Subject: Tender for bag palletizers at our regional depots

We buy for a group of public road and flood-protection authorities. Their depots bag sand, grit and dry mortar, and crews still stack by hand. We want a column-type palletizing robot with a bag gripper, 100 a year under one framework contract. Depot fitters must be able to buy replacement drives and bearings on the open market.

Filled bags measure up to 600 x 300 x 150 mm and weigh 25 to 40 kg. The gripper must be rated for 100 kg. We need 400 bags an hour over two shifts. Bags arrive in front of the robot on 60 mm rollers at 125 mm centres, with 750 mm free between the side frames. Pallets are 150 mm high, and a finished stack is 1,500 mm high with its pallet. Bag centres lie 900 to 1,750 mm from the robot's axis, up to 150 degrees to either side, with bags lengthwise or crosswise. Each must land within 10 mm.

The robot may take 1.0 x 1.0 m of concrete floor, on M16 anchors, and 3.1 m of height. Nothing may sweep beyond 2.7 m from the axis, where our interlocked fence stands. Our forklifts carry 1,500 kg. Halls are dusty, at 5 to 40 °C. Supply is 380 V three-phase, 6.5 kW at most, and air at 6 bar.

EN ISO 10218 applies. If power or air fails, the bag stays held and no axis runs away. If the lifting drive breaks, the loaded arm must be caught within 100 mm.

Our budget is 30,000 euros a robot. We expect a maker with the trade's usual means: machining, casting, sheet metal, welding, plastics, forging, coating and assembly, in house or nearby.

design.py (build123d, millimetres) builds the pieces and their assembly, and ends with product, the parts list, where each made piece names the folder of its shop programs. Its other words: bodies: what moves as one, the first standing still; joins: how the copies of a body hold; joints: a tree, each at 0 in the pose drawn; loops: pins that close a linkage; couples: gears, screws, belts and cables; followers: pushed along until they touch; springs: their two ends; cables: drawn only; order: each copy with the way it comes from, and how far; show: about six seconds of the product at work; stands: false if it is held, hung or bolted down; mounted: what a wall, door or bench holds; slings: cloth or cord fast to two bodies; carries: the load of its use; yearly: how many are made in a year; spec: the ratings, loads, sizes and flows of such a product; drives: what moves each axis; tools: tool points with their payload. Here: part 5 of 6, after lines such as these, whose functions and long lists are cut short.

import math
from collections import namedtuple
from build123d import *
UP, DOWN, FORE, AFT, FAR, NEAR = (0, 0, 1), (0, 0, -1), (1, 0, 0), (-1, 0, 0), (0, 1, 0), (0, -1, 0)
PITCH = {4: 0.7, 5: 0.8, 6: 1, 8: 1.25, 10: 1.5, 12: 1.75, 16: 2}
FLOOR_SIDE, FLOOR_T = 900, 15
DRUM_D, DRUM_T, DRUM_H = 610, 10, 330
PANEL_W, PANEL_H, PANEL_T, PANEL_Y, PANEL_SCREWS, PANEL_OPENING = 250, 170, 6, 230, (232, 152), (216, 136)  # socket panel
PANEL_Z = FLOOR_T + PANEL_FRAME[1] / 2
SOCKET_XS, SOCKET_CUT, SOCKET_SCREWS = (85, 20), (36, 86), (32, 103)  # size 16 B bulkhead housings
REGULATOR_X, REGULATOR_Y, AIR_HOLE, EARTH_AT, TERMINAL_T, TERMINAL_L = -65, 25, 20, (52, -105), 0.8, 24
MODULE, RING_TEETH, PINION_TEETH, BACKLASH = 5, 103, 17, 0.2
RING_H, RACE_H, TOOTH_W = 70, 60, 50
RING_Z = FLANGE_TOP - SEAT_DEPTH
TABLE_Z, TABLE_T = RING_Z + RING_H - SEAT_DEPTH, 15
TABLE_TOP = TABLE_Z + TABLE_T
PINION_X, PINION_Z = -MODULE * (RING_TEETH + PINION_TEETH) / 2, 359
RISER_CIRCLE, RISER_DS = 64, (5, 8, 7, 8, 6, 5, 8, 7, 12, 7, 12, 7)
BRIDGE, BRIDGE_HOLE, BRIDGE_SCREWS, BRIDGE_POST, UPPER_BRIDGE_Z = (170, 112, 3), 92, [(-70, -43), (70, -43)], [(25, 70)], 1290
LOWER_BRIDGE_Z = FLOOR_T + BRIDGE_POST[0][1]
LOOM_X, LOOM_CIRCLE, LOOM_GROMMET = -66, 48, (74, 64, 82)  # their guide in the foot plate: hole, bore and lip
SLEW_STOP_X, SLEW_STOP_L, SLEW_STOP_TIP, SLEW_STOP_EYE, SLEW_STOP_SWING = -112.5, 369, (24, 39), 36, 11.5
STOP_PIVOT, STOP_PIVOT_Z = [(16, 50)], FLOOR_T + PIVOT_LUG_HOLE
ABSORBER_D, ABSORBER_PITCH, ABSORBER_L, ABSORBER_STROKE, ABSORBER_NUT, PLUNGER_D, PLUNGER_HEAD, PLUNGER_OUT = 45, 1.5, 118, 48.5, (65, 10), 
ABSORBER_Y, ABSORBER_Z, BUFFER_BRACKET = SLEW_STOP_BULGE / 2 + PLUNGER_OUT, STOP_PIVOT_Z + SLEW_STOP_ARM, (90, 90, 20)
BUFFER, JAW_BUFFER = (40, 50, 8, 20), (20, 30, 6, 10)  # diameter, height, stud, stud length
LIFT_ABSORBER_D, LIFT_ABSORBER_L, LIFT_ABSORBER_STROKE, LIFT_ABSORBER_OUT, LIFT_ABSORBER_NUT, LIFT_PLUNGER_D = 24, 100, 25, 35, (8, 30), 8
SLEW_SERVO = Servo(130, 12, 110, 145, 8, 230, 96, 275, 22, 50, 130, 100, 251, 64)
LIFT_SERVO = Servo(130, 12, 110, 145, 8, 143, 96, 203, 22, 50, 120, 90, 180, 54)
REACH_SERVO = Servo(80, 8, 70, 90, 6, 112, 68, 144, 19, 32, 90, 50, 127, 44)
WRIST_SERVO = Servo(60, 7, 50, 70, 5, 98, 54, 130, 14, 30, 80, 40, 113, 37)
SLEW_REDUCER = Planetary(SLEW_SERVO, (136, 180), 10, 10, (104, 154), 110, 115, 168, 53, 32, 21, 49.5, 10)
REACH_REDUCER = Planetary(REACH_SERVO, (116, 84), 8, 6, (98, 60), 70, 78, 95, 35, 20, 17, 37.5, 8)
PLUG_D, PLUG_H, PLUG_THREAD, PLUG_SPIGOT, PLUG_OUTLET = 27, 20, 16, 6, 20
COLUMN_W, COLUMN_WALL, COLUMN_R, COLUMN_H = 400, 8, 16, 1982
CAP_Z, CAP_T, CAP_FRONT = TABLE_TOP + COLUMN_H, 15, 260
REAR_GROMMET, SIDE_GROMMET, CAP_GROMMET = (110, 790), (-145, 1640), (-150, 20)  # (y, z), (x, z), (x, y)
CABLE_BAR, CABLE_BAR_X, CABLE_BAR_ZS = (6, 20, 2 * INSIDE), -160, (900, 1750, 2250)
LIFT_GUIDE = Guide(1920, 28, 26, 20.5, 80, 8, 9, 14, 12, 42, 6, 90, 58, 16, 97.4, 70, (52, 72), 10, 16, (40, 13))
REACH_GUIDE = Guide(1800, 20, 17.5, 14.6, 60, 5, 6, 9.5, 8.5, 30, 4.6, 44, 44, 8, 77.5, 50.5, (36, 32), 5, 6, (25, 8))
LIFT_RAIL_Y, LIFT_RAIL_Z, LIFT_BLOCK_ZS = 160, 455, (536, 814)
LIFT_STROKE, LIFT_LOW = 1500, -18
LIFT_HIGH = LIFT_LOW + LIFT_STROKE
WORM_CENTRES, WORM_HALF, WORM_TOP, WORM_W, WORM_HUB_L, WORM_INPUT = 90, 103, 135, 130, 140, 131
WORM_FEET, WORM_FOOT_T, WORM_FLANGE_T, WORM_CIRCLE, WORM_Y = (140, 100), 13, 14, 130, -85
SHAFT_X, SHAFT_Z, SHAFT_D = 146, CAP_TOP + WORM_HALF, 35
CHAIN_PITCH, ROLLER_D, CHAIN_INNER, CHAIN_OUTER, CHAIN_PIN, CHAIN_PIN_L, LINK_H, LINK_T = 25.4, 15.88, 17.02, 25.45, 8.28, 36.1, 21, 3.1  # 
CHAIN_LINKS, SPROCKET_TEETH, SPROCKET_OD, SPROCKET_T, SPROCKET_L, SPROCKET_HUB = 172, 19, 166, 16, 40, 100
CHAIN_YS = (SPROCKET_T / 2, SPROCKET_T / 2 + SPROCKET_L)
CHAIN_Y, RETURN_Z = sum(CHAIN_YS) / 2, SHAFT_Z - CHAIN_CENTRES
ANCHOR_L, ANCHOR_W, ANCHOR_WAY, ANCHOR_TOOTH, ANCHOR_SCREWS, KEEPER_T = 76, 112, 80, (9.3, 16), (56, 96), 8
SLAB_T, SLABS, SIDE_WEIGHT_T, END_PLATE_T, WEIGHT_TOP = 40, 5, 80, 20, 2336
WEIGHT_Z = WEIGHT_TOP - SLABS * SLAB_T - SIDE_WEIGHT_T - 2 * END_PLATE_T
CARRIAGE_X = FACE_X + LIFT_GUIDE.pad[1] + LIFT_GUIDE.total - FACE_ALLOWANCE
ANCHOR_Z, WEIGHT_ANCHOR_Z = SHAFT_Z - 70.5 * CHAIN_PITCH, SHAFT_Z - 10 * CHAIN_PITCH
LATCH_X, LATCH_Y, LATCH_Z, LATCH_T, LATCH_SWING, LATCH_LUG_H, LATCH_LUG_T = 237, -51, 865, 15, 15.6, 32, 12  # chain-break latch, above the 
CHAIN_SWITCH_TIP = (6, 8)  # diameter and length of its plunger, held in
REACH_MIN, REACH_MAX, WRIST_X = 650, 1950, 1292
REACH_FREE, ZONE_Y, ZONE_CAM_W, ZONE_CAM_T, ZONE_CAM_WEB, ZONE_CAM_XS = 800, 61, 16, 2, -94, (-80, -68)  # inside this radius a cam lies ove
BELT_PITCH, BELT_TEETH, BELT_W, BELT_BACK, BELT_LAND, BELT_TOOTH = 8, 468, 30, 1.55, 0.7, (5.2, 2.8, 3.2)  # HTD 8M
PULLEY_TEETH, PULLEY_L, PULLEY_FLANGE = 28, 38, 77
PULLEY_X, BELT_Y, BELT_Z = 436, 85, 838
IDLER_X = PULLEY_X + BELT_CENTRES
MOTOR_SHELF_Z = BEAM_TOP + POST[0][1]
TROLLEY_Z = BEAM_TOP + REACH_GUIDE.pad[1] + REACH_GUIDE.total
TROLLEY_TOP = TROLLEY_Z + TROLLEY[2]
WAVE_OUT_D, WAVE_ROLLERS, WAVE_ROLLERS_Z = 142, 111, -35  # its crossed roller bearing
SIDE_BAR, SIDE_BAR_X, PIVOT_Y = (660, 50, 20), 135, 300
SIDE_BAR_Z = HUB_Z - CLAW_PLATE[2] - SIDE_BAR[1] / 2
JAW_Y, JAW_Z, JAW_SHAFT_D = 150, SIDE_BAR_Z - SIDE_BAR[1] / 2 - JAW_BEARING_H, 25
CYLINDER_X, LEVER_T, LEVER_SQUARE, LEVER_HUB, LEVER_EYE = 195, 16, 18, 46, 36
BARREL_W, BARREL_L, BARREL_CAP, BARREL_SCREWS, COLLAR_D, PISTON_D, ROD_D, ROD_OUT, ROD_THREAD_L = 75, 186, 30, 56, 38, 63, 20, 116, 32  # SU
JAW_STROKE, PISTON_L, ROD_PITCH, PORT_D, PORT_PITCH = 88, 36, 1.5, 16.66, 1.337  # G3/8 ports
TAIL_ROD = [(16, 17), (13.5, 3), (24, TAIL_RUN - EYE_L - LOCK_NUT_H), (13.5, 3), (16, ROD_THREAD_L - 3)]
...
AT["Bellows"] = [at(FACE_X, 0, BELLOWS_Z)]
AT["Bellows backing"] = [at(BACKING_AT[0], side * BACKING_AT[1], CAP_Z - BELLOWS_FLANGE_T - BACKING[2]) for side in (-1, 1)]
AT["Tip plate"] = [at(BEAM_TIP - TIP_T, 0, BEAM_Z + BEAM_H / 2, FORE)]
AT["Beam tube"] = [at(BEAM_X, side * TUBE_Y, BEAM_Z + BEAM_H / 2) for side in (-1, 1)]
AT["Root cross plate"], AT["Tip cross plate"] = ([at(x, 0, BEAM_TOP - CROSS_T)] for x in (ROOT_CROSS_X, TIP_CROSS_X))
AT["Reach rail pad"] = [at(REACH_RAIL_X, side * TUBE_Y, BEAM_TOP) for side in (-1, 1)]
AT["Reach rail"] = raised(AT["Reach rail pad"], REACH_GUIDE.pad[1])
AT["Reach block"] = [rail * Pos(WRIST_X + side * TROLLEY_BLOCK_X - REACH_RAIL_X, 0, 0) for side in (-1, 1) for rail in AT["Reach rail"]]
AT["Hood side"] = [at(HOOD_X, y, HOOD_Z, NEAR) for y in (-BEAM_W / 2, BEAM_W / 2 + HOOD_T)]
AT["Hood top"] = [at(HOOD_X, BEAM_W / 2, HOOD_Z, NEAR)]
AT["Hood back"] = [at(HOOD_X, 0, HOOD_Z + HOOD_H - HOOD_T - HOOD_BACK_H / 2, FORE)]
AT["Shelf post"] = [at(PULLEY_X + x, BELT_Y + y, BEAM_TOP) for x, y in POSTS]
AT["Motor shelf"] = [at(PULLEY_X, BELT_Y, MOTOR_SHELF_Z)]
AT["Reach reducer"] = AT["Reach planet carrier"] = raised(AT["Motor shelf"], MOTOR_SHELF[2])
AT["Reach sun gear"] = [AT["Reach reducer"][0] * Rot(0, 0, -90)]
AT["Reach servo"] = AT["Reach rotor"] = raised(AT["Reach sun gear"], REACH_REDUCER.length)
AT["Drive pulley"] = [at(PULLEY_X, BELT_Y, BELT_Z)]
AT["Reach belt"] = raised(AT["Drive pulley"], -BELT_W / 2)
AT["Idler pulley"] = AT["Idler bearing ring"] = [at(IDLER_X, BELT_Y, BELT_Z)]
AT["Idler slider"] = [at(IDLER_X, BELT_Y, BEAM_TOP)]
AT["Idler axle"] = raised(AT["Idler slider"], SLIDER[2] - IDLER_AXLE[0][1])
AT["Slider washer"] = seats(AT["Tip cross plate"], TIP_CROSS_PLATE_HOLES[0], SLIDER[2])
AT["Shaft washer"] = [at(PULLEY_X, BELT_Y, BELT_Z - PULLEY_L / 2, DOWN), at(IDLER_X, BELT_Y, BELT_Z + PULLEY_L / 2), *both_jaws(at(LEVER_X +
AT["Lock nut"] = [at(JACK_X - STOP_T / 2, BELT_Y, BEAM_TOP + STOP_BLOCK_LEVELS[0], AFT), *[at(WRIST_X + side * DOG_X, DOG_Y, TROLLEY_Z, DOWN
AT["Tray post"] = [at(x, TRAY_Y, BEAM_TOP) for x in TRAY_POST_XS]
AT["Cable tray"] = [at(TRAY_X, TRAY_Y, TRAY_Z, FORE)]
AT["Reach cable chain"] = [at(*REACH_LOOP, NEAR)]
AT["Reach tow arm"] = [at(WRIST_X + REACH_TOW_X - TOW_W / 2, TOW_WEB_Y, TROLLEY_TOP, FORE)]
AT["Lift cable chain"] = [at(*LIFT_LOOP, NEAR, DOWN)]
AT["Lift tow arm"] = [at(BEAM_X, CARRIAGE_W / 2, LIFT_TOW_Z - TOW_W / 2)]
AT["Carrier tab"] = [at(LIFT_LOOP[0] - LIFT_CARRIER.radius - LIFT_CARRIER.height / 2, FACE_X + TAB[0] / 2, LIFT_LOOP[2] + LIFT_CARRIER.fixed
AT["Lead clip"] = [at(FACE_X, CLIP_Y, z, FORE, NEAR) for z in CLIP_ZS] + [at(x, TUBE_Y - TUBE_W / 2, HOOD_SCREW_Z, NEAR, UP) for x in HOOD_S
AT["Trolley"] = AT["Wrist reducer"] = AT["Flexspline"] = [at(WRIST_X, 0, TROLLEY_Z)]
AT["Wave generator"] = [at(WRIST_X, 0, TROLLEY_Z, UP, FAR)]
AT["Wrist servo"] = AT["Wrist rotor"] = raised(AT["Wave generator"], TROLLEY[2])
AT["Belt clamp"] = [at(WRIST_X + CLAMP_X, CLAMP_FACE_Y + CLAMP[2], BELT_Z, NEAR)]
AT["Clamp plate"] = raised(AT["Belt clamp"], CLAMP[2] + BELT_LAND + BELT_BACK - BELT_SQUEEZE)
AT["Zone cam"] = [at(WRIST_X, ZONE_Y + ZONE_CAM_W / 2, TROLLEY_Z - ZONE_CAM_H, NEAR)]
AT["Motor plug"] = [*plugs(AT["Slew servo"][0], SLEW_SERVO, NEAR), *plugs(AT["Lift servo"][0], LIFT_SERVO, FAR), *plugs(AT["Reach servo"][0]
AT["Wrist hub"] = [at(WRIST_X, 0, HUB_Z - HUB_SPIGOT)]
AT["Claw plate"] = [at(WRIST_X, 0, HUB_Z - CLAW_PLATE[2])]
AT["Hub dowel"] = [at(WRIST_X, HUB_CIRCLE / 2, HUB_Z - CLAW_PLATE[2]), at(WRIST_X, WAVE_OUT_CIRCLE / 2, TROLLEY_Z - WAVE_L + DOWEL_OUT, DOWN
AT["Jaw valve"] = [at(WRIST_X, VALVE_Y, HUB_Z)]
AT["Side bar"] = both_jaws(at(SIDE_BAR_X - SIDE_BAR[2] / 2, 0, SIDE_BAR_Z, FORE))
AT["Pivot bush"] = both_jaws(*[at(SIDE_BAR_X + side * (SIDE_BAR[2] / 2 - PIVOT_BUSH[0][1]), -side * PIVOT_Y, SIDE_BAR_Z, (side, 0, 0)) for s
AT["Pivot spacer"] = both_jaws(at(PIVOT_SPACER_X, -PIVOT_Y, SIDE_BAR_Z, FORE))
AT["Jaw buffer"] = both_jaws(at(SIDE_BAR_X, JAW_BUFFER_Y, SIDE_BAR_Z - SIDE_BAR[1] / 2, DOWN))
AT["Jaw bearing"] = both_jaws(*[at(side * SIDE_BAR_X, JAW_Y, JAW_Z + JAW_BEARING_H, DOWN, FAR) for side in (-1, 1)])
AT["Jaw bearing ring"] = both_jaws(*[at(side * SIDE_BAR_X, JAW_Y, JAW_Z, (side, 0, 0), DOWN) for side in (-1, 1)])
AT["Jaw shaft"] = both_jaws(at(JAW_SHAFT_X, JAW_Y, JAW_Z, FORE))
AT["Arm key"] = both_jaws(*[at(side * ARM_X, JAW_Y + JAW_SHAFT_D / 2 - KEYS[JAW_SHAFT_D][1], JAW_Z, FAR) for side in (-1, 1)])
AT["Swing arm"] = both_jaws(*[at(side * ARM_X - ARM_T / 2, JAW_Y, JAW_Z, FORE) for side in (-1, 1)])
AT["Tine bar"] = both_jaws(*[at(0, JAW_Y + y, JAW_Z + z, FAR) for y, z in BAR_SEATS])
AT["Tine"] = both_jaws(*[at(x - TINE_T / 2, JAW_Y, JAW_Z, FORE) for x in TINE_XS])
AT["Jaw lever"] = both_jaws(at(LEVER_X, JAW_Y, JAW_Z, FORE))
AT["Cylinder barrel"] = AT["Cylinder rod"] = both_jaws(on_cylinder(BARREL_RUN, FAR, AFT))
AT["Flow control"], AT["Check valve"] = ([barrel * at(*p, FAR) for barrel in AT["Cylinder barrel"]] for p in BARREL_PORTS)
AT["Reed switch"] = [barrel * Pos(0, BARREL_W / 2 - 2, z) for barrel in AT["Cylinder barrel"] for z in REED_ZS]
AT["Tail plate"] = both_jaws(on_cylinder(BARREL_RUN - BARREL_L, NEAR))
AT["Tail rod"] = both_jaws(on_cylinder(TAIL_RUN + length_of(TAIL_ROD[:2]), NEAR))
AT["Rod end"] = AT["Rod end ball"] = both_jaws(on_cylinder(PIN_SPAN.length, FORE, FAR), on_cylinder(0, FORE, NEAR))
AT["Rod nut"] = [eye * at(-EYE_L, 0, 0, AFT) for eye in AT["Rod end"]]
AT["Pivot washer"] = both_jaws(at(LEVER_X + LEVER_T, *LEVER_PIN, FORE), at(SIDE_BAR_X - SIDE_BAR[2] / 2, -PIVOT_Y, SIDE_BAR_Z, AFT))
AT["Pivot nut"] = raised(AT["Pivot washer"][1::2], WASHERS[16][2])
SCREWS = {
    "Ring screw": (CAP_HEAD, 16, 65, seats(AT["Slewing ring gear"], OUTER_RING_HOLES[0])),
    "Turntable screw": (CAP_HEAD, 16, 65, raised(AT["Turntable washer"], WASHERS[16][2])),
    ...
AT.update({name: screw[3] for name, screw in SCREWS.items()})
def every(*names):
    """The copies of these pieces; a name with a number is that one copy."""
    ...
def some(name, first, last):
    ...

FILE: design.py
def share(k, *names, of=2):
    """The k-th of so many equal shares of these pieces' copies: those of one jaw, side or sensor."""
    return [copy for name in names for copy in every(name)[k * len(AT[name]) // of:(k + 1) * len(AT[name]) // of]]


def threads(sets):
    return [{"male": False, "d": h.d, "pitch": h.pitch, "from": p, "to": tuple(Vector(p) + Vector(h.way) * h.depth)} for h in sets if h.kind == "tap" for p in h.points]


def stud(d, pitch, z0, z1):
    return [{"male": True, "d": d, "pitch": pitch, "from": (0, 0, z0), "to": (0, 0, z1)}]


def made(material, finish, *names):
    folders = {name: name.lower().replace(" ", "_") for name in names}
    return {name: {"folder": folder, "material": material, "finish": finish, "threads": threads(globals().get(folder.upper() + "_HOLES", []))} for name, folder in folders.items()}


def bought(name, material, finish, grams, holes=(), **more):
    return {"bought": name, "material": material, "finish": finish, "grams": grams, "threads": threads(holes), **more}


def servo(axis, name, s, grams):
    return {f"{axis} servo": bought(name, "aluminium", MOTOR_GREY, 0.7 * grams, servo_holes(s)), f"{axis} rotor": bought(name, "steel", "bright steel", 0.3 * grams, rotor_holes(s))}


def planetary(axis, name, r, grams):
    return {f"{axis} reducer": bought(name, "steel", MOTOR_GREY, 0.65 * grams, planetary_holes(r)), f"{axis} sun gear": bought(name, "steel", "bright steel", 0.05 * grams),
            f"{axis} planet carrier": bought(name, "steel", "bright steel", 0.3 * grams, planetary_shaft_holes(r))}


S235, S355, DC01, C45, AL6061 = "mild steel S235", "structural steel S355", "steel DC01", "steel C45", "aluminium 6061-T6"
TEAL, WHITE, SLATE, OCHRE, MOTOR_GREY, SILVER = "#22a9c8 paint", "#eef3fb paint", "#364245 paint", "#c6952c paint", "#3a464b paint", "#ccd1e4 paint"
SLEWING_RING = "four-point ball slewing ring bearing 400 x 70, sealed, external gear module 5, 103 teeth, 45 kN m"
WORM_GEARBOX = "worm gearbox NMRV090, 25 to 1, 340 N m, 130 mm servo flange"
WAVE_UNIT = "strain wave reducer unit 32, hat type, 80 to 1, 118 N m, with sealed crossed roller bearing for a tilting moment of 580 N m"
SHOCK_ABSORBER = "hydraulic safety shock absorber M45 x 1.5, stroke 48.5, 1360 J, spring return, with stop collar"
LIFT_ABSORBER = "hydraulic shock absorber M24 x 1.5, stroke 25, 220 J in continuous duty, 350 J for single impacts, spring return, with built-in fixed stop"
LIFT_RAILS, REACH_RAILS = "profile rail and carriage 30, flanged, 1920 long, 38.7 kN", "profile rail and carriage 20, standard, 1800 long, 17.8 kN"
TALL_BLOCK, SMALL_BLOCK = "pillow block bearing UCPH207, shaft 35, 95 high", "pillow block bearing KP005, shaft 25, with locking collar"
RETURN_WHEEL, IDLER_WHEEL = "idler sprocket 16B-1, 19 teeth, on a sealed ball bearing, bore 20", "idler pulley HTD 8M, 28 teeth, on two sealed ball bearings, bore 20"
AIR_CYLINDER, ROD_END = "air cylinder SU 63 x 90, magnetic piston, end cushions, 1870 N at 6 bar", "female rod end M16 x 1.5, bore 16, 28.5 kN"
PIECES = {
    **made(S235, SLATE, "Floor plate", "Weight slab", "Side weight", "Weight plate", "Weight hanger"),
    **made(S235, WHITE, "Drum", "Gusset", "Ring flange", "Panel frame", "Socket panel", "Bridge post", "Turntable", "Foot plate", "Tip plate", "Root cross plate", "Tip cross plate", "Reach rail pad", "Tray post"),
    **made(S235, TEAL, "Skirt", "Pinion guard", "Guard floor", "Column", "Lifting hook", "Lift rail pad", "Tapped lug", "Cable bar", "Corner lug", "Carrier tab", "Cap", "Bearing pad", "Beam bracket"),
    **made(S355, WHITE, "Beam tube", "Slew stop", "Pivot lug", "Buffer bracket", "Stop block"), **made(S355, TEAL, "Carriage plate", "Stop lug", "Latch bar", "Latch lug"),
    **made(DC01, TEAL, "Hood side", "Hood top", "Hood back", "Hatch cover"),
    **made(DC01, "zinc steel", "Bellows frame", "Cable bridge", "Zone cam"), **made("galvanised steel DX51D", "zinc steel", "Cable tray"),
    **made(S235, "zinc steel", "Lift tow arm", "Reach tow arm", "Return cheek", "Cheek ear", "Chain keeper", "Bellows backing", "Motor shelf", "Idler slider", "Idler axle", "Clamp plate", "Jaw lever",
           "Shaft spacer", "Return spacer", "Shelf post", "Pivot spacer"),
    **made(C45, "zinc steel", "End washer", "Wrist hub", "Jaw shaft", "Tail rod", "Pivot bush"), **made(C45, "bright steel", "Guide bar"),
    **made(C45, "blackened steel", "Pinion", "Lift shaft", "Return axle", "Chain anchor", "Fall latch"),
    **made(AL6061, "anodised aluminium", "Trolley", "Belt clamp", "Claw plate", "Side bar", "Tail plate"),
    **made(AL6061, OCHRE, "Swing arm"), **made(S235, OCHRE, "Tine bar"), **made("stainless steel 304", "stainless steel", "Tine"), **made("acetal (POM)", "white plastic", "Guide shoe"),
    **made(S355, TEAL, "Buffer lug"),
    "Slewing ring gear": bought(SLEWING_RING, "steel", "grey steel", 32000),
    "Slewing ring inner race": bought(SLEWING_RING, "steel", "bright steel", 23000, INNER_RING_HOLES),
    **{seal: bought(SLEWING_RING, "rubber NBR", "black rubber", 35) for seal in ("Upper lip seal", "Lower lip seal")},
    **servo("Slew", "AC servo motor 130, 380 V, 2.3 kW, 15 N m, 1500 rpm, absolute encoder, 24 V spring brake 20 N m", SLEW_SERVO, 15500),
    **servo("Lift", "AC servo motor 130, 380 V, 1.8 kW, 11.5 N m, 1500 rpm (3000 at most), absolute encoder, 24 V spring brake 20 N m", LIFT_SERVO, 11000),
    **servo("Reach", "AC servo motor 80, 750 W, 2.4 N m, 3000 rpm, absolute encoder, 24 V spring brake 3.2 N m", REACH_SERVO, 3400),
    **servo("Wrist", "AC servo motor 60, 400 W, 1.27 N m, 3000 rpm, absolute encoder, 24 V spring brake 1.5 N m", WRIST_SERVO, 1800),
    **planetary("Slew", "planetary reducer 115, 16 to 1, 260 N m, keyed shaft 32", SLEW_REDUCER, 9500),
    **planetary("Reach", "planetary reducer 80, 10 to 1, 50 N m, keyed shaft 20", REACH_REDUCER, 2800),
    "Worm gearbox": bought(WORM_GEARBOX, "aluminium", SILVER, 7500, WORM_HOUSING_HOLES),
    "Worm wheel": bought(WORM_GEARBOX, "bronze", "bronze", 4000),
    "Worm": bought(WORM_GEARBOX, "steel", "bright steel", 1500),
    "Wrist reducer": bought(WAVE_UNIT, "steel", "grey steel", 1900, WAVE_HOUSING_HOLES),
    "Flexspline": bought(WAVE_UNIT, "steel", "bright steel", 2200, FLEXSPLINE_HOLES),
    "Wave generator": bought(WAVE_UNIT, "steel", "blackened steel", 350),
    "Lift rail": bought(LIFT_RAILS, "bearing steel", "ground steel", 8580),
    "Lift block": bought(LIFT_RAILS, "bearing steel", "ground steel", 1090, block_holes(LIFT_GUIDE)),
    "Reach rail": bought(REACH_RAILS, "bearing steel", "ground steel", 3980),
    "Reach block": bought(REACH_RAILS, "bearing steel", "ground steel", 300, block_holes(REACH_GUIDE)),
    "Pillow block": bought(TALL_BLOCK, "cast iron", "#1f8fc4 paint", 1800),
    "Pillow block ring": bought(TALL_BLOCK, "bearing steel", "bright steel", 220),
    "Jaw bearing": bought(SMALL_BLOCK, "zinc", SILVER, 180),
    "Jaw bearing ring": bought(SMALL_BLOCK, "bearing steel", "bright steel", 90, JAW_RING_HOLES),
    "Drive sprocket": bought("sprocket 16B-1, 19 teeth, hardened, bore 35, keyway 10", "steel", "steel", 3000),
    "Return sprocket": bought(RETURN_WHEEL, "steel", "steel", 2100),
    "Return bearing ring": bought(RETURN_WHEEL, "bearing steel", "bright steel", 60),
    "Lift chain": bought("roller chain 16B-1, simplex, 172 pitches with connecting link, matched pair, 60 kN", "steel", "grey steel", 12000),
    "Drive pulley": bought("timing pulley HTD 8M, 28 teeth, 30 mm belt, bore 20, keyway", "aluminium", "aluminium", 400),
    "Idler pulley": bought(IDLER_WHEEL, "aluminium", "aluminium", 400),
    "Idler bearing ring": bought(IDLER_WHEEL, "bearing steel", "bright steel", 100),
    "Reach belt": bought("timing belt HTD 8M, 8 mm pitch, 30 wide, polyurethane with steel cords, 3744 long", "rubber", "black rubber", 750, flexible=True),
    "Bellows": bought("pleated way-cover bellows 418 x 112 x 1524, coated fabric, with end flanges", "fabric", "black fabric", 1300, BELLOWS_HOLES, flexible=True),
    "Lift cable chain": bought("enclosed cable drag chain 36 x 76, radius 100", "PA6", "black plastic", 900, carrier_holes(LIFT_CARRIER), flexible=True),
    "Reach cable chain": bought("enclosed cable drag chain 28 x 50, radius 70", "PA6", "black plastic", 450, carrier_holes(REACH_CARRIER), flexible=True),
    "Cylinder barrel": bought(AIR_CYLINDER, "aluminium", "anodised aluminium", 1450, CYLINDER_BARREL_HOLES),
    "Cylinder rod": bought(AIR_CYLINDER, "chromed steel C45", "chrome", 680, threads=stud(16, ROD_PITCH, ROD_OUT, ROD_OUT + ROD_THREAD_L)),
    "Rod end": bought(ROD_END, "zinc steel", "zinc steel", 157, ROD_END_HOLES),
    "Rod end ball": bought(ROD_END, "bearing steel", "chrome", 53),
    "Flow control": bought("one-way flow control elbow G3/8, 8 mm tube, with 4 mm branch, 10 bar", "brass", "nickel", 65, threads=stud(PORT_D, PORT_PITCH, 0, -8)),
    "Check valve": bought("pilot-operated pneumatic check valve with throttle G3/8, 8 mm tube, 4 mm pilot, 10 bar", "brass", "nickel", 75, threads=stud(PORT_D, PORT_PITCH, 0, -8)),
    "Slew buffer": bought(SHOCK_ABSORBER, "steel", "blackened steel", 1100, threads=stud(ABSORBER_D, ABSORBER_PITCH, ABSORBER_NUT[1], ABSORBER_L)),
    "Buffer plunger": bought(SHOCK_ABSORBER, "chromed steel C45", "chrome", 230),
    "Buffer nut": bought("slotted lock nut KM9, M45 x 1.5", "steel", "blackened steel", 120, BUFFER_NUT_HOLES),
    "Lift buffer": bought(LIFT_ABSORBER, "steel", "blackened steel", 250, threads=stud(LIFT_ABSORBER_D, ABSORBER_PITCH, 0, LIFT_ABSORBER_L)),
    "Lift plunger": bought(LIFT_ABSORBER, "chromed steel C45", "chrome", 35),
    "Lift buffer nut": bought("shock absorber lock nut M24 x 1.5, 30 across flats, 8 high", "steel", "blackened steel", 22, [tapped(LIFT_ABSORBER_D, [(0, 0, 0)], UP, LIFT_ABSORBER_NUT[0], pitch=ABSORBER_PITCH)]),
    "Round switch": bought("inductive limit switch M12 x 1, 60 long, 24 V, 4 mm", "brass", "nickel", 28, threads=stud(ROUND_SWITCH[0], ROUND_SWITCH[2], 0, ROUND_SWITCH[1])),
    "Chain switch": bought("spring plunger limit switch M12 x 1, 60 long, 24 V, stroke 5", "brass", "nickel", 30, threads=stud(ROUND_SWITCH[0], ROUND_SWITCH[2], CHAIN_SWITCH_TIP[1], ROUND_SWITCH[1])),
    "Reed switch": bought("cylinder reed switch 24 V with slot clip", "PA6", "black plastic", 2),
    "Jaw valve": bought("pneumatic solenoid valve 5/2, 24 V DC, two coils, twin push-in outlets 8 mm", "aluminium", MOTOR_GREY, 320),
    "Filter regulator": bought("air filter regulator G1/4, 10 bar, with gauge and pressure switch", "aluminium", "grey paint", 350),
    "Proximity switch": bought("inductive limit and home switch 40 x 26 x 12, 24 V, 4 mm", "PA6", "yellow plastic", 30),
    "Splitter box": bought("sensor splitter box, six M8 sockets, 24 V 2 A", "PA6", "black plastic", 80),
    "Power socket": bought("bulkhead connector socket size 16 B, 32 poles and earth, 500 V 16 A", "aluminium", "grey paint", 250),
    "Signal socket": bought("bulkhead connector socket size 16 B, 72 poles, 250 V 10 A", "aluminium", "grey paint", 250),
    "Motor plug": bought("keyed angled servo connector plug, 630 V 20 A", "zinc", MOTOR_GREY, 60, threads=stud(PLUG_THREAD, 1, 0, -PLUG_SPIGOT)),
    "Wall grommet": bought("cable grommet 46 x 56 x 8", "rubber", "black rubber", 15),
    "Cap grommet": bought("cable grommet 46 x 56 x 15", "rubber", "black rubber", 22),
    "Loom grommet": bought("cable grommet 64 x 74 x 20", "rubber", "black rubber", 36),
    "Trunk gland": {"bought": "GLAND M12", "finish": "black plastic"},
    "Access plug": bought("rubber blanking plug 25, head 30", "rubber", "black rubber", 4),
    "Cable entry": bought("split cable entry grommet with strain relief, 12 ways, 92 x 3", "rubber", "black rubber", 55),
    "Earth lug": bought("crimp ring terminal M6, 4 to 6 mm2", "copper", "tin", 2),
    "Earth lock washer": bought("serrated lock washer DIN6798 A M6", "steel", "zinc steel", 0.3),
    "Latch pivot": bought("hardened dowel pin 16 m6 x 40, steel, ISO 8734", "bearing steel", "ground steel", 63),
    "Stop pivot": bought("hardened dowel pin 16 m6 x 50, steel, ISO 8734", "bearing steel", "ground steel", 79),
    "Anchor pin": bought("slotted spring pin ISO 8752 10 x 30, heavy duty", "spring steel", "blackened steel", 11),
    "Hub dowel": bought("slotted spring pin ISO 8752 6 x 20, heavy duty", "spring steel", "blackened steel", 2.7),
    "Grease nipple": bought("grease nipple M6, DIN 71412 A, straight", "zinc steel", "zinc steel", 3.1, threads=stud(6, PITCH[6], 0, -5.5)),
    "Lead clip": bought("nylon P-clip 4 mm, 10 wide, M5", "PA6", "black plastic", 0.55),
    "Latch spring": bought("compression spring, wire 1, outer 10, free length 28, 7 active coils", "spring steel", "zinc steel", 1.6),
    "Switch spacer": bought("aluminium round spacer M4 x 13, plain, outside 8", "aluminium", "aluminium", 1.3),
    "Shoe sleeve": bought("steel spacer sleeve 6.2 x 8 x 10", "zinc steel", "zinc steel", 1.6),
    "Buffer": bought("polyurethane stop buffer 40 x 50, 95 Shore A, stud M8", "TPU", "black rubber", 95, threads=stud(8, PITCH[8], 0, -BUFFER[3])),
    "Jaw buffer": bought("rubber stop buffer 20 x 30, stud M6", "rubber", "grey rubber", 15, threads=stud(6, PITCH[6], 0, -JAW_BUFFER[3])),

    "Lift key": bought("parallel key DIN6885 A 10 x 8 x 70", "steel C45", "bright steel", 43),
    "Arm key": bought("parallel key DIN6885 A 8 x 7 x 22", "steel C45", "bright steel", 9),
    **{washer: bought("large washer ISO7093 M8", "steel", "zinc steel", 6) for washer in ("Shaft washer", "Cheek washer")},
    "Gearbox nut": {"bought": "ISO4032 M12"}, "Pillow washer": {"bought": "ISO7089 M12"}, "Slider washer": {"bought": "ISO7089 M10"},
    "Pivot washer": {"bought": "ISO7089 M16"}, "Tie rod nut": {"bought": "ISO4032 M16"}, "Pivot nut": {"bought": "ISO4032 M16"}, "Lock nut": {"bought": "ISO4032 M8"},
    "Turntable washer": {"bought": "ISO7089 M16"}, "Tension nut": {"bought": "ISO4032 M8"}, "Switch nut": {"bought": "ISO4035 M12x1"},
    "Rod nut": {"bought": "ISO4035 M16x1.5"}, "Earth nut": {"bought": "ISO4032 M6"}, "Latch feeler": {"bought": "ISO2338 10x120"},
    **{name: {"bought": f"{standard} M{d}x{length}", "finish": "blackened steel" if "servo" in name or "reducer" in name else "zinc steel"} for name, (standard, d, length, _) in SCREWS.items()},
}
TAIL_ROD_L = length_of(TAIL_ROD)
PIECES["Tail rod"]["threads"] = stud(16, ROD_PITCH, 0, TAIL_ROD[0][1]) + stud(16, ROD_PITCH, TAIL_ROD_L - TAIL_ROD[-1][1], TAIL_ROD_L)

JAWS, LIFT_ENDS = ("far", "near"), ("lower", "upper")
ANCHOR_SET = ("Chain anchor", "Chain keeper", "Keeper screw", "Anchor pin", "Anchor screw")
BODIES = {
    "pedestal": ["Floor plate-1"],
    "slew stop": every("Slew stop", "Stop pivot", "Stop set screw"), "far plunger": ["Buffer plunger-1"], "near plunger": ["Buffer plunger-2"],
    "lower plunger": ["Lift plunger-1"], "upper plunger": ["Lift plunger-2"],
    "column": every("Slewing ring inner race", "Upper lip seal", "Turntable", "Skirt", "Pinion guard", "Guard floor", "Cable bridge-2", "Cable entry-2", "Latch bar",
                    "Foot plate", "Turntable washer", "Access plug", "Loom grommet", "Trunk gland", "Tapped lug", "Guide bar screw", "Cheek ear", "Tension screw", "Tension nut",
                    "Stop lug-2", "Grease nipple", "Cable bar", "Hatch cover", "Hatch screw", "Tab screw", "Turntable screw", "Slew reducer", "Slew reducer screw", "Slew servo", "Slew servo screw",
                    "Column", "Lifting hook", "Lift rail pad", "Lift rail", "Lift rail screw", "Guide bar", "Corner lug", "Cap", "Cap screw", "Wall grommet", "Cap grommet", "Carrier tab", "Lift cable chain",
                    "Worm gearbox", "Gearbox stud", "Gearbox nut", "Lift servo", "Lift servo screw", "Bearing pad", "Pillow block", "Pillow washer", "Pillow bolt", "Lift chain", "Bellows backing", "Bellows head screw",
                    "Return bearing ring", "Return axle", "Return spacer", "Return cheek", "Axle screw", "Cheek washer", "Cheek screw", "Splitter box-1")
    + every("Buffer lug", "Lift buffer", "Lift buffer nut") + some("Proximity switch", 2, 3) + some("Splitter screw", 1, 2) + some("Motor plug", 1, 4) + share(0, "Lead clip", "Clip screw")
    + some("Switch screw", 1, 4) + share(1, "Bridge screw"),
    "slew pinion": every("Slew planet carrier", "Pinion", "End washer-1", "End screw-1"),
    "slew rotor": every("Slew rotor", "Slew sun gear"),
    "lift shaft": every("Worm wheel", "Lift shaft", "Lift key", "Shaft spacer", "Drive sprocket", "Pillow block ring") + some("End washer", 2, 3) + some("End screw", 2, 3),
    "lift rotor": every("Lift rotor", "Worm"),
    "return sprocket 1": ["Return sprocket-1"], "return sprocket 2": ["Return sprocket-2"],
    "counterweight": every("Weight plate", "Weight slab", "Side weight", "Weight hanger", "Tie rod", "Tie rod nut", "Guide shoe", "Shoe sleeve", "Shoe screw") + share(1, *ANCHOR_SET),
    "beam": every("Lift block", "Carriage plate", "Carriage screw", "Beam bracket", "Stop lug-1", "Bellows frame", "Frame screw", "Bellows", "Bellows foot screw", "Lift tow arm", "Tip plate",
                  "Beam tube", "Root cross plate", "Tip cross plate", "Reach rail pad", "Reach rail", "Reach rail screw", "Hood side", "Hood top", "Hood back", "Hood screw", "Shelf post", "Motor shelf",
                  "Shelf screw", "Reach reducer", "Reach reducer screw", "Reach servo", "Reach servo screw", "Reach belt", "Idler slider", "Idler axle", "Idler bearing ring", "Slider washer", "Slider screw",
                  "Shaft washer-2", "Shaft screw-2", "Jack screw", "Lock nut-1", "Tray post", "Cable tray", "Tray screw", "Reach cable chain", "Splitter box-2",
                  "Latch lug", "Latch spring", "Round switch-3", "Chain switch", "Switch nut-3", "Switch nut-4", "Switch nut-5")
    + share(0, *ANCHOR_SET, "Tow arm screw") + every("Stop block", "Buffer") + some("Proximity switch", 4, 6) + some("Switch screw", 5, 10) + share(1, "Lead clip", "Clip screw")
    + some("Splitter screw", 3, 4) + some("Motor plug", 5, 6) + some("Cable chain screw", 1, 4),
    "fall latch": every("Fall latch", "Latch feeler", "Latch pivot", "Latch set screw"),
    "reach pulley": every("Reach planet carrier", "Drive pulley", "Shaft washer-1", "Shaft screw-1"),
    "reach rotor": every("Reach rotor", "Reach sun gear"),
    "reach idler": every("Idler pulley"),
    "trolley": every("Trolley", "Reach block", "Trolley screw", "Wrist reducer", "Wrist reducer screw", "Wrist servo", "Wrist servo screw", "Belt clamp", "Clamp plate", "Clamp bolt", "Clamp screw",
                     "Reach tow arm", "Switch dog", "Zone cam", "Zone cam screw") + some("Lock nut", 2, 3) + some("Motor plug", 7, 8) + share(1, "Tow arm screw") + some("Cable chain screw", 5, 6),
    "wrist rotor": every("Wrist rotor", "Wave generator", "Wave generator screw"),
    "claw": every("Flexspline", "Wrist hub", "Hub screw", "Hub dowel", "Flange screw", "Claw plate", "Side bar", "Side bar screw", "Jaw valve", "Valve screw", "Splitter box-3", "Pivot bush", "Bush screw",
                  "Pivot spacer", "Jaw buffer", "Jaw bearing", "Jaw bearing screw", "Tail bolt", "Pivot nut") + every("Rod end ball", "Pivot washer")[1::2] + some("Splitter screw", 5, 6),
}
for k, jaw in enumerate(JAWS):
    BODIES[f"{jaw} jaw"] = (share(k, "Jaw shaft", "Jaw bearing ring", "Collar set screw", "Arm key", "Swing arm", "Arm clamp screw", "Arm screw", "Tine bar", "Tine", "Tine screw", "Jaw lever", "Lever bolt")
                            + share(2 * k, "Rod end ball", "Pivot washer", of=4) + share(k + 2, "Shaft washer", "Shaft screw", of=4))
    BODIES[f"{jaw} cylinder"] = share(k, "Cylinder barrel", "Flow control", "Check valve", "Reed switch", "Tail plate", "Tail plate screw", "Tail rod") + share(2 * k + 1, "Rod end", "Rod nut", of=4)
    BODIES[f"{jaw} piston"] = share(k, "Cylinder rod") + share(2 * k, "Rod end", "Rod nut", of=4)


def welded(base, *names):
    return [[base, copy, "weld"] for copy in every(*names)]


# MAG fillet welds, with a throat of 5 all round each beam tube on the carriage plate; the hood's corners are TIG stitches, dressed flush.
JOINS = [
    *welded("Floor plate-1", "Drum", "Gusset", "Panel frame", "Pivot lug", "Bridge post"), *welded("Drum-1", "Gusset", "Ring flange"), *welded("Ring flange-1", "Buffer bracket"),
    *welded("Turntable-1", "Foot plate", "Column", "Skirt", "Pinion guard", "Stop lug-2"),
    *welded("Column-1", "Lifting hook", "Lift rail pad", "Tapped lug", "Corner lug", "Buffer lug", "Carrier tab", "Latch bar", "Cable bar"),
    *welded("Pinion guard-1", "Guard floor"), *welded("Weight plate-2", "Weight hanger"), *welded("Carriage plate-1", "Beam bracket", "Stop lug-1", "Latch lug"),
    *[join for k in (1, 2) for join in welded(f"Beam tube-{k}", "Carriage plate", f"Beam bracket-{k}", "Tip plate", "Root cross plate", "Tip cross plate", f"Reach rail pad-{k}")],
    *[join for k in (1, 2) for join in welded(f"Return cheek-{k}", f"Cheek ear-{k}")],
    *welded("Root cross plate-1", "Stop block-1", "Tray post-1"), *welded("Tip cross plate-1", "Stop block-2", "Stop block-3", "Tray post-2"), *welded("Idler slider-1", "Idler axle"),
    *welded("Hood top-1", "Hood side", "Hood back"), *welded("Hood back-1", "Hood side"),
    ["Hub dowel-1", "Claw plate-1", "press"], ["Hub dowel-2", "Wrist hub-1", "press"], *[[plug, "Turntable-1", "press"] for plug in every("Access plug")],
    *[[f"Anchor pin-{k}", f"Chain anchor-{k}", "press"] for k in (1, 2)], *[[f"Cable entry-{k}", f"Cable bridge-{k}", "snap"] for k in (1, 2)],
    *[[reed, f"Cylinder barrel-{k + 1}", "clamp"] for k in (0, 1) for reed in share(k, "Reed switch")],
]


def joint(kind, name, on, moves, point, axis, span=None):
    return {"name": name, "type": kind, "on": on, "moves": moves, "at": point, "axis": axis, **({"range": span} if span else {})}


def wheel(name, on, point, axis):
    return joint("hinge", name, on, name, point, axis)


def in_claw(k, x, y, z):
    return (WRIST_X + (1 - 2 * k) * x, (1 - 2 * k) * y, z)


# Past each end of the slew stand a switch at 1 degree and the stop at 2, and past each end of the reach a switch and a buffer; the wrist has the controller's limits only.
# At each end of the lift the carriage leans on a shock absorber's plunger; an overrun trips a switch and drives the plunger home.
# Inside REACH_FREE the claw could strike the column as it turns. There the zone switch interlocks the drives: the trolley may only enter with the claw in line
# with the beam, and the wrist stays braked until it has left.
JOINTS = [
    joint("hinge", "slew", "pedestal", "column", (0, 0, RING_Z + RING_H / 2), UP, (-165, 165)),
    joint("slide", "lift", "column", "beam", (CARRIAGE_X - LIFT_GUIDE.total / 2, 0, sum(LIFT_BLOCK_ZS) / 2), UP, (LIFT_LOW, LIFT_HIGH)),
    joint("slide", "reach", "beam", "trolley", (WRIST_X, 0, TROLLEY_Z - REACH_GUIDE.total / 2), FORE, (REACH_MIN - WRIST_X, REACH_MAX - WRIST_X)),
    {**joint("hinge", "wrist", "trolley", "claw", (WRIST_X, 0, TROLLEY_Z + WAVE_ROLLERS_Z), UP, (-360, 360)), "after": {"reach": REACH_FREE - WRIST_X}},
    {**joint("hinge", "slew stop", "pedestal", "slew stop", (SLEW_STOP_X, 0, STOP_PIVOT_Z), FORE, (-SLEW_STOP_SWING, SLEW_STOP_SWING)), "holds_by": "load"},
    *[joint("slide", f"{end} plunger", "pedestal", f"{end} plunger", (SLEW_STOP_X, side * ABSORBER_Y, ABSORBER_Z), (0, side, 0), (0, ABSORBER_STROKE)) for end, side in (("far", 1), ("near", -1))],
    *[joint("slide", f"{end} plunger", "column", f"{end} plunger", tuple(place.position), way, (0, LIFT_ABSORBER_STROKE)) for end, place, way in zip(LIFT_ENDS, AT["Lift plunger"], (DOWN, UP))],
    wheel("slew pinion", "column", (PINION_X, 0, TABLE_TOP), UP),
    wheel("slew rotor", "column", (PINION_X, 0, TABLE_TOP + SLEW_REDUCER.length), UP),
    wheel("lift shaft", "column", (SHAFT_X, CHAIN_Y, SHAFT_Z), NEAR),
    wheel("lift rotor", "column", (SHAFT_X - WORM_INPUT, WORM_Y, SHAFT_Z + WORM_CENTRES), FORE),
    *[wheel(f"return sprocket {k + 1}", "column", (SHAFT_X, y, RETURN_Z), NEAR) for k, y in enumerate(CHAIN_YS)],
    joint("slide", "counterweight", "column", "counterweight", (0, CHAIN_Y, (WEIGHT_Z + WEIGHT_TOP) / 2), DOWN, (LIFT_LOW, LIFT_HIGH)),
    joint("hinge", "fall latch", "beam", "fall latch", (LATCH_X, LATCH_Y, LATCH_Z), FAR, (0, LATCH_SWING)),  # it leaves 0 only when the chains are slack
    wheel("reach pulley", "beam", (PULLEY_X, BELT_Y, MOTOR_SHELF_Z), UP),
    wheel("reach rotor", "beam", (PULLEY_X, BELT_Y, MOTOR_SHELF_Z + REACH_REDUCER.length), UP),
    wheel("reach idler", "beam", (IDLER_X, BELT_Y, BELT_Z), UP),
    wheel("wrist rotor", "trolley", (WRIST_X, 0, TROLLEY_TOP), UP),
]
for k, jaw in enumerate(JAWS):
    JOINTS += [joint("hinge", f"{jaw} jaw", "claw", f"{jaw} jaw", in_claw(k, 0, JAW_Y, JAW_Z), (FORE, AFT)[k], (0, 60)),
               joint("hinge", f"{jaw} cylinder", "claw", f"{jaw} cylinder", in_claw(k, CYLINDER_X, -PIVOT_Y, SIDE_BAR_Z), (FORE, AFT)[k], (0, 2.9)),
               joint("slide", f"{jaw} piston", f"{jaw} cylinder", f"{jaw} piston", tuple(AT["Cylinder rod"][k].position), tuple(-AT["Cylinder rod"][k].z_axis.direction), (0, JAW_STROKE))]

CHAIN_FEED, BELT_FEED = SPROCKET_TEETH * CHAIN_PITCH / 360, PULLEY_TEETH * BELT_PITCH / 360  # mm a degree
COUPLES = [
    {"follows": "slew pinion", "drive": "slew", "ratio": RING_TEETH / PINION_TEETH, "between": ["Pinion-1", "Slewing ring gear-1"]},
    {"follows": "slew rotor", "drive": "slew pinion", "ratio": 16, "between": ["Slew sun gear-1", "Slew planet carrier-1"], "unit": True},
    {"follows": "lift shaft", "drive": "lift", "ratio": 1 / CHAIN_FEED, "between": ["Drive sprocket-1", "Chain anchor-1"], "belt": "Lift chain-1"},
    {"follows": "lift rotor", "drive": "lift shaft", "ratio": 25, "between": ["Worm-1", "Worm wheel-1"], "unit": True},
    *[{"follows": f"return sprocket {k}", "drive": "lift shaft", "ratio": 1, "between": [f"Return sprocket-{k}", f"Drive sprocket-{k}"], "belt": f"Lift chain-{k}"} for k in (1, 2)],
    *[{"follows": "counterweight", "drive": "lift", "ratio": 1, "between": ["Chain anchor-2", "Chain anchor-1"], "belt": chain} for chain in every("Lift chain")],
    {"follows": "reach pulley", "drive": "reach", "ratio": 1 / BELT_FEED, "between": ["Drive pulley-1", "Belt clamp-1"], "belt": "Reach belt-1"},
    {"follows": "reach rotor", "drive": "reach pulley", "ratio": 10, "between": ["Reach sun gear-1", "Reach planet carrier-1"], "unit": True},
    {"follows": "reach idler", "drive": "reach pulley", "between": ["Idler pulley-1", "Drive pulley-1"], "belt": "Reach belt-1"},
    {"follows": "wrist rotor", "drive": "wrist", "ratio": -80, "between": ["Wave generator-1", "Flexspline-1"], "unit": True},
]


# Order of assembly. Each welded frame is machined and painted before anything is screwed to it, and the cables go in before the covers
def put(way, travel, *names):
    return {"put": every(*names), "from": way, "travel": travel}


def first(*names):
    return {"put": every(*names)}


def group(name, *steps):
    return {"group": name, "steps": list(steps)}


def fit(*names, travel=None):
    """Steps that bring copies in along their own z, as screws, nuts, washers and plugs come."""
    steps = []
    for name in names:
        ways = {}
        for copy in every(name) if isinstance(name, str) else name:
            piece, _, k = copy.rpartition("-")
            ways.setdefault(tuple(round(v, 4) + 0 for v in AT[piece][int(k) - 1].z_axis.direction), []).append(copy)
        steps += [put(way, travel or (SCREWS[piece][2] + 10 if piece in SCREWS else 30), *same) for way, same in ways.items()]
    return steps


def absorber_steps(k):
    n, side = k + 1, (1, -1)[k]
    return [group(f"shock absorber {n}", first(f"Slew buffer-{n}", f"Buffer plunger-{n}"), *fit(f"Buffer nut-{n}", travel=ABSORBER_L)),
            {"put": [f"@shock absorber {n}"], "path": [(-SLEW_STOP_X, 0, 0), (0, -side * 120, 0), (0, 0, 120)]}]


def lift_absorber_steps(k):
    n = k + 1
    return [group(f"{LIFT_ENDS[k]} shock absorber", first(f"Lift buffer-{n}", f"Lift plunger-{n}"), *fit(f"Lift buffer nut-{n}", travel=LIFT_ABSORBER_L)),
            put((UP, DOWN)[k], LIFT_ABSORBER_L, f"@{LIFT_ENDS[k]} shock absorber"), *fit(f"Lift buffer nut-{n + 2}", travel=LIFT_ABSORBER_L / 2)]


def column_foot_steps(name):
    """The copies under the cable bars come down in front of them."""
    behind = some(name, 9, 12)
    return [put(UP, COLUMN_H, *[copy for copy in every(name) if copy not in behind]), {"put": behind, "path": [(0, 0, 90), (100, 0, 0), (0, 0, COLUMN_H)]}]


def jaw_steps(k):
    n, out, back, side = k + 1, (FORE, AFT)[k], (AFT, FORE)[k], (FAR, NEAR)[k]
    left, right = 2 * k + 1, 2 * k + 2
    ahead, behind = (tuple(round(sense * v, 4) + 0 for v in AT["Cylinder rod"][k].z_axis.direction) for sense in (1, -1))
    return [
        group(f"{JAWS[k]} jaw shaft", first(f"Jaw shaft-{n}"), *fit(share(k, "Arm key")), put(back, 90, f"Swing arm-{left}"), put(out, 160, f"Swing arm-{right}"), *fit(share(k, "Arm clamp screw")),
              put(back, 40, f"Jaw bearing-{left}", f"Jaw bearing ring-{left}"), put(out, 110, f"Jaw bearing-{right}", f"Jaw bearing ring-{right}"),
              *fit(share(k, "Collar set screw"), f"Jaw lever-{n}", f"Shaft washer-{n + 2}", f"Shaft screw-{n + 2}")),
        group(f"{JAWS[k]} rake", first(f"Tine bar-{left}"), put((NEAR, FAR)[k], 40, *share(k, "Tine")), put(side, 30, f"Tine bar-{right}"), *fit(share(k, "Tine screw"))),
        group(f"{JAWS[k]} cylinder", first(f"Cylinder barrel-{n}", f"Cylinder rod-{n}"), *fit(f"Tail plate-{n}", share(k, "Tail plate screw"), f"Tail rod-{n}"),
              put(ahead, 45, f"Rod nut-{left}"), put(ahead, 40, f"Rod end-{left}", f"Rod end ball-{left}"), put(behind, 45, f"Rod nut-{right}"),
              put(behind, 40, f"Rod end-{right}", f"Rod end ball-{right}"), *fit(share(k, "Flow control", "Check valve")), put(UP, 20, *share(k, "Reed switch"))),
    ]


def jaw_fitting(k):
    back = (AFT, FORE)[k]
    return [put(DOWN, 80, f"@{JAWS[k]} jaw shaft"), *fit(share(k, "Jaw bearing screw")), *fit(f"Pivot spacer-{k + 1}"), put(UP, 100, f"@{JAWS[k]} cylinder"), put(UP, 50, f"Pivot washer-{2 * k + 1}"),
            *fit(f"Tail bolt-{k + 1}", f"Lever bolt-{k + 1}"), put(back, 30, f"Pivot washer-{2 * k + 2}"), put(back, 30, f"Pivot nut-{k + 1}")]


ORDER = [
    # pedestal
    first("Floor plate"), put(UP, 40, "Panel frame", "Pivot lug", "Bridge post"), put(UP, 350, "Drum"), put(UP, 40, "Gusset"),
    group("ring flange", first("Ring flange"), put(DOWN, 30, "Buffer bracket")), put(UP, 130, "@ring flange"),
    *absorber_steps(0), *absorber_steps(1), put(UP, DRUM_H + 20, "Slew stop"), {"put": ["Stop pivot-1"], "path": [(60, 0, 0), (0, 0, DRUM_H)]}, {"put": ["Stop set screw-1"], "path": [(0, 30, 0), (60, 0, 0), (0, 0, DRUM_H)]},
    put(UP, 50, *some("Round switch", 1, 2)), *fit(some("Switch nut", 1, 2), "Switch spacer", "Proximity switch-1", "Home switch screw", "Earth screw"),
    *[{"put": every(name), "path": [(0, -PANEL_Y, 0), (0, 0, DRUM_H)]} for name in ("Earth lock washer", "Earth lug", "Earth nut")],
    *fit("Cable bridge-1", share(0, "Bridge screw"), "Cable entry-1", travel=DRUM_H),
    group("socket panel", first("Socket panel"), put(FAR, 40, "Power socket", "Signal socket", "Filter regulator"), *fit("Socket screw", "Regulator screw")), put(FAR, 120, "@socket panel"), *fit("Panel screw"),
    put(UP, 100, "Slewing ring gear", "Slewing ring inner race", "Upper lip seal", "Lower lip seal"), *fit("Ring screw"),
    # column and slew drive
    group("turntable", first("Turntable"), put(UP, 30, "Foot plate")),
    group("column", first("Column"), put(UP, COLUMN_H, *share(0, "Tapped lug")), *[put(UP, COLUMN_H, bar) for bar in every("Cable bar")], put(UP, 40, "Corner lug"),
          put(FORE, 30, "Lift rail pad", "Buffer lug", "Latch bar", *share(1, "Tapped lug")), put(NEAR, 30, "Lifting hook-1"),
          put(FAR, 30, "Lifting hook-2", "Carrier tab"), put(DOWN, 40, "@turntable"), put(DOWN, 30, "Skirt"), put(DOWN, 80, "Pinion guard"), put(DOWN, 30, "Guard floor", "Stop lug-2")),
    put(UP, 120, "@column"), *column_foot_steps("Turntable washer"), *column_foot_steps("Turntable screw"), *fit("Loom grommet", "Grease nipple-2", travel=COLUMN_H),
    {"put": ["Trunk gland-1"], "path": [(-20, 0, 0), (0, 0, COLUMN_H)]}, *fit("Wall grommet", "Grease nipple-1", "Access plug"),
    *[{"put": every(name), "path": [(0, 0, 30), (100, 0, 0), (0, 0, COLUMN_H)]} for name in ("Cable bridge-2", "Bridge screw-3", "Bridge screw-4", "Cable entry-2")],
    group("slew reducer", first("Slew reducer", "Slew planet carrier", "Slew sun gear"), put(DOWN, 60, "Pinion"), *fit("End washer-1", "End screw-1")),
    put(UP, 100, "@slew reducer"), *fit("Slew reducer screw"), put(UP, 70, "Slew servo", "Slew rotor"), *fit("Slew servo screw"),
    # lift
    *[group(f"cheek {k}", first(f"Return cheek-{k}"), put(FORE, 30, f"Cheek ear-{k}")) for k in (1, 2)],

    group("return sprockets", first("Return axle"), put(FAR, 80, "Return spacer-2"), put(NEAR, 60, "Return sprocket-1", "Return bearing ring-1"), put(FAR, 60, "Return sprocket-2", "Return bearing ring-2"),
          put(NEAR, 30, "Return spacer-1"), put(FAR, 30, "Return spacer-3"), put(NEAR, 30, "@cheek 1"), put(FAR, 30, "@cheek 2"), *fit("Axle screw")),
    put(FORE, 160, "@return sprockets"), *fit("Cheek washer", "Cheek screw", travel=120), *fit("Tension nut"), {"put": every("Tension screw"), "path": [(0, 0, 52), (60, 0, 0)]},
    *fit("Lift rail", "Lift rail screw"),
    *fit(some("Proximity switch", 2, 3), some("Switch screw", 1, 4)), *lift_absorber_steps(0),
    *fit(share(0, "Lead clip"), share(0, "Clip screw"), "Splitter box-1", some("Splitter screw", 1, 2)),
    put(UP, COLUMN_H, *share(0, "Lift block")), put(UP, COLUMN_H, *share(1, "Lift block")),
    group("weight anchor", first("Chain anchor-2"), put(AFT, 30, "Anchor pin-2"), *fit("Chain keeper-2", share(1, "Keeper screw"))),
    group("counterweight", first("Weight plate-2"), put(DOWN, 30, "Weight hanger"), put(FORE, 160, "@weight anchor"), *fit(share(1, "Anchor screw")), put(DOWN, 90, "Side weight"),
          *[put(DOWN, 30, slab) for slab in every("Weight slab")[::-1]], put(DOWN, 30, "Weight plate-1"), *fit("Tie rod", "Tie rod nut", "Guide shoe", "Shoe sleeve", "Shoe screw")),
    put(UP, COLUMN_H, "Guide bar"), put(UP, 480, "@counterweight"),  # it goes in with the open chains already under its keeper, and stands on a prop until they are closed
    group("lift shaft", first("Lift shaft"), *fit("Lift key-1"), put(FAR, 170, "Shaft spacer-1"), *fit("Lift key-2"), put(FAR, 150, "Drive sprocket-1"), put(FAR, 110, "Drive sprocket-2"), put(FAR, 70, "Shaft spacer-2")),
    group("lift head", first("Cap"), *fit("Gearbox stud"), put(UP, 40, "Worm gearbox", "Worm wheel", "Worm"),
          *[{"put": share(k, "Gearbox nut"), "path": [(0, 0, 14), (0, 60 * (2 * k - 1), 0)]} for k in (0, 1)], put(FAR, 160, "@lift shaft"), put(UP, 30, "Bearing pad"),
          put(FAR, 70, "Pillow block", "Pillow block ring"), *fit("Pillow washer", "Pillow bolt", some("End washer", 2, 3), some("End screw", 2, 3), "Cap grommet")),
    put(UP, 60, "@lift head"), *fit("Cap screw", "Guide bar screw"), put(AFT, 70, "Lift servo", "Lift rotor"), *fit("Lift servo screw"),
    {"put": ["Lift chain-1"], "in_place": "threaded"}, {"put": ["Lift chain-2"], "in_place": "threaded"},
    # beam and carriage
    group("fall latch", first("Fall latch"), *fit("Latch feeler", "Latch set screw-2")),
    group("beam", first("Carriage plate"), put(FORE, 30, "Beam tube"), put(DOWN, 30, "Beam bracket"), put(AFT, 30, "Stop lug-1", "Latch lug"), put(FORE, 30, "Tip plate"),
          put(UP, 30, "Root cross plate", "Tip cross plate", "Reach rail pad"), put(UP, 30, "Stop block", "Tray post"),
          *fit("Latch spring"), put(AFT, 40, "@fall latch"), put(NEAR, 50, "Latch pivot"), *fit("Latch set screw-1", "Round switch-3"), *fit("Chain switch", travel=60), *fit(some("Switch nut", 3, 5), travel=50)),
    group("carriage anchor", first("Chain anchor-1"), put(FORE, 30, "Anchor pin-1")),
    put(FORE, 60, "@carriage anchor"), {"put": ["Chain keeper-1"], "path": [(0, 0, CAP_Z - ANCHOR_Z - ANCHOR_L / 2 - 1), (0, -100, 0), (60, 0, 0)]}, *fit(share(0, "Keeper screw")),
    *lift_absorber_steps(1),
    put(FORE, 80, "@beam"), *fit("Carriage screw", travel=200), {"put": some("Anchor screw", 1, 2), "path": [(360, 0, 0), (0, 0, 150)]}, *fit(some("Anchor screw", 3, 4)),
    put(FORE, 130, "Bellows frame"), *fit("Frame screw"), group("bellows", first("Bellows"), put(AFT, 70, "Bellows backing")), put(FORE, 130, "@bellows"), *fit("Bellows foot screw", "Bellows head screw"),
    put(FAR, 30, "Lift tow arm"), *fit(share(0, "Tow arm screw")), put(FAR, 100, "Lift cable chain"), *fit("Tab screw", some("Cable chain screw", 1, 2), travel=60),
    # reach and wrist
    *fit("Reach rail", "Reach rail screw"), put(FORE, 1150, *share(0, "Reach block")), put(FORE, 1150, *share(1, "Reach block")),
    *fit("Buffer", some("Proximity switch", 4, 6), some("Switch screw", 5, 10), share(1, "Lead clip"), share(1, "Clip screw"), "Splitter box-2", some("Splitter screw", 3, 4)),
    group("idler", first("Idler slider"), *fit("Idler axle"), put(UP, 50, "Idler pulley", "Idler bearing ring"), *fit("Shaft washer-2", "Shaft screw-2")),
    put(UP, 40, "@idler"), *fit("Slider washer", "Slider screw", "Lock nut-1", "Jack screw"),
    group("reach reducer", first("Motor shelf"), put(UP, 80, "Reach reducer", "Reach planet carrier", "Reach sun gear"), *fit("Reach reducer screw"), put(DOWN, 50, "Drive pulley"), *fit("Shaft washer-1", "Shaft screw-1")),
    *fit(some("Shelf post", 1, 3)), put(UP, 80, "@reach reducer"), *fit(some("Shelf screw", 1, 3)), put(UP, 50, "Reach servo", "Reach rotor"), *fit("Reach servo screw"),
    group("trolley", first("Trolley"), put(UP, 50, "Wrist servo", "Wrist rotor"), *fit("Wrist servo screw"), put(DOWN, 40, "Wave generator"), *fit("Wave generator screw"),
          put(DOWN, 40, "Wrist reducer", "Flexspline"), *fit("Wrist reducer screw", some("Lock nut", 2, 3), "Switch dog"), put(UP, 30, "Belt clamp"), put(DOWN, 30, "Zone cam"),
          *fit("Clamp bolt", "Zone cam screw")),
    put(UP, 100, "@trolley"), *fit("Trolley screw"),
    {"put": ["Reach belt-1"], "in_place": "wound"},  # it is endless, and is slipped over the pulleys before the post that stands inside it
    {"put": ["Shelf post-4"], "path": [(0, 12, 0), (60, 0, 0), (0, 0, 150)]}, *fit("Shelf screw-4", "Clamp plate", "Clamp screw"),
    group("cable tray", first("Cable tray"), put(UP, 60, "Reach cable chain"), put(UP, 30, "Reach tow arm"), *fit(some("Cable chain screw", 3, 6), travel=50)),
    put(UP, 60, "@cable tray"), *fit("Tray screw", share(1, "Tow arm screw"), "Motor plug"),
    # claw
    *jaw_steps(0), *jaw_steps(1),
    group("claw", first("Claw plate"), *fit("Hub dowel-1", "Wrist hub", "Flange screw", "Jaw valve", "Valve screw", "Splitter box-3", some("Splitter screw", 5, 6)),
          put(UP, 30, "Hub dowel-2"), put(DOWN, 30, "Side bar"), *fit("Side bar screw", "Pivot bush", "Bush screw", "Jaw buffer"), *jaw_fitting(0), *jaw_fitting(1),
          *[{"put": [f"@{jaw} rake"], "path": [(0, 36 * (2 * k - 1), 0), (0, 0, -130)]} for k, jaw in enumerate(JAWS)], *fit("Arm screw")),
    put(DOWN, 130, "@claw"), *fit("Hub screw"),
    # covers and hood
    *fit("Hatch cover-1"), {"put": ["Hatch cover-2"], "path": [(0, 10, 0), (-COLUMN_W, 0, 0)]}, *fit("Hatch screw"),
    group("hood", first("Hood top"), put(NEAR, 30, "Hood side-1"), put(FAR, 30, "Hood side-2"), put(AFT, 30, "Hood back")),
    put(UP, 420, "@hood"), *fit("Hood screw"),
]


def lay(d, finish, *stretches):
    """A cable over stretches (body, corner, corner, ...), bent round each corner at over three diameters."""
    through = []
    for body, *corners in stretches:
        if len(corners[0]) == 2:  # points that come with their directions
            through += [[body, *point] for point in corners]
            continue
        points = [Vector(p) for p in corners]
        ways = [(b - a).normalized() for a, b in zip(points, points[1:])]
        marks = [(points[0], ways[0])]
        for corner, before, after in zip(points[1:], ways, ways[1:]):
            lead = 3.1 * d * math.tan(math.radians(before.get_angle(after)) / 2)
            marks += [(corner - before * lead, before), (corner + after * lead, after)]
        through += [[body, tuple(round(v, 1) for v in p), tuple(round(v, 3) for v in way)] for p, way in marks + [(points[-1], ways[-1])]]
    return {"d": d, "finish": finish, "through": through}


POWER, ENCODER, SIGNAL, AIR = "orange rubber", "green rubber", "black rubber", "dark grey plastic"
SOCKET_BACK, UNDER_BRIDGE, OVER_BRIDGE, BEHIND_BARS = PANEL_Y - PANEL_T - 12, FLOOR_T + 15, UPPER_BRIDGE_Z + 55, CABLE_BAR_X - 10


def riser(k, source, *onward):
    """Line k of the twelve that run from the socket panel through both bridges, and hang behind the counterweight between them."""
    x, y, _ = RISERS[k]
    x0, z0 = {"power": (-SOCKET_XS[0], PANEL_Z - 33 + 6 * k), "signal": (-SOCKET_XS[1], PANEL_Z - 33 + 6 * k), "air": (-REGULATOR_X, PANEL_Z + REGULATOR_Y)}[source]
    guided, upper = (LOOM_X + x * LOOM_CIRCLE / RISER_CIRCLE, y * LOOM_CIRCLE / RISER_CIRCLE), (UPPER_BRIDGE_X + x, y)
    return [("pedestal", (x0, SOCKET_BACK, z0), (x0, 165, z0), (x, 100, UNDER_BRIDGE), (x, y, UNDER_BRIDGE), (x, y, LOWER_BRIDGE_Z + 15)),
            ("column", (*guided, TABLE_Z), (*guided, TABLE_TOP + 40), (*upper, UPPER_BRIDGE_Z - 30), (*upper, OVER_BRIDGE), *onward)]


def to_beam(lane, source, *onward):
    """One of the seven lines that leave the column's far side, hang in the lift's drag chain and enter the hood from behind."""
    x, y, radius = SIDE_GROMMET[0] + 10 * (lane % 3 - 1), LIFT_LOOP[1] + 10 * (lane - 3), LIFT_CARRIER.radius
    z, down, up, low = SIDE_GROMMET[1] + 10 * (lane // 3 - 1), LIFT_LOOP[0] - radius, LIFT_LOOP[0] + radius, LIFT_LOOP[2]
    rise_y = 160 - 10 * (lane // 3)
    return [*riser(lane + 1, source, (x, rise_y, z - 120), (x, rise_y, z), (x, y + 8, z), (down, y, z), (down, y, low)),
            ("beam", ((LIFT_LOOP[0], y, low - radius), FORE)), ("beam", (up, y, low), (up, y, hood_level(lane)), (HOOD_GAP_X, y, hood_level(lane)), *onward)]


def hood_level(lane):
    return 900 + 10 * lane


def to_trolley(lane, source, *onward):
    """One of the four lines that go on along the tray and through the reach's drag chain."""
    y, radius = TRAY_Y + 15 - 10 * lane, REACH_CARRIER.radius
    low, high = REACH_LOOP[2] - radius, REACH_LOOP[2] + radius
    return [*to_beam(lane, source, (HOOD_GAP_X, y, hood_level(lane)), (400, y, hood_level(lane)), (520, y, low), (REACH_LOOP_X, y, low)),
            ("trolley", ((REACH_LOOP_X + radius, y, REACH_LOOP[2]), UP)), ("trolley", (REACH_LOOP_X, y, high), (TURN_X, y, high), *onward)]


COIL_R, COIL_PITCH, COIL_QUARTERS = 58, 20, 18


def coil(top):
    """Four and a half loose turns round the wrist hub; a full turn of the wrist either way takes their radius to 47 or 75."""
    turns = [((WRIST_X + COIL_R * x, COIL_R * y, top - COIL_PITCH * k / 4), (y, -x, -0.05)) for k in range(COIL_QUARTERS) for x, y in [((1, 0), (0, -1), (-1, 0), (0, 1))[k % 4]]]
    return [("trolley", *turns[:COIL_QUARTERS // 2]), ("claw", *turns[COIL_QUARTERS // 2:])]


def outlet(k, lead=0):
    return tuple((AT["Motor plug"][k] * Pos(PLUG_OUTLET + lead, 0, PLUG_H / 2)).position)


def port(box, k, lead=0):
    return tuple((AT["Splitter box"][box] * Pos(SPLITTER_PORTS[k], -SPLITTER[1] / 2 - 4 - lead, SPLITTER[2] / 2)).position)


def claw_run(*points):
    return ("claw", *[(WRIST_X + x, y, z) for x, y, z in points])
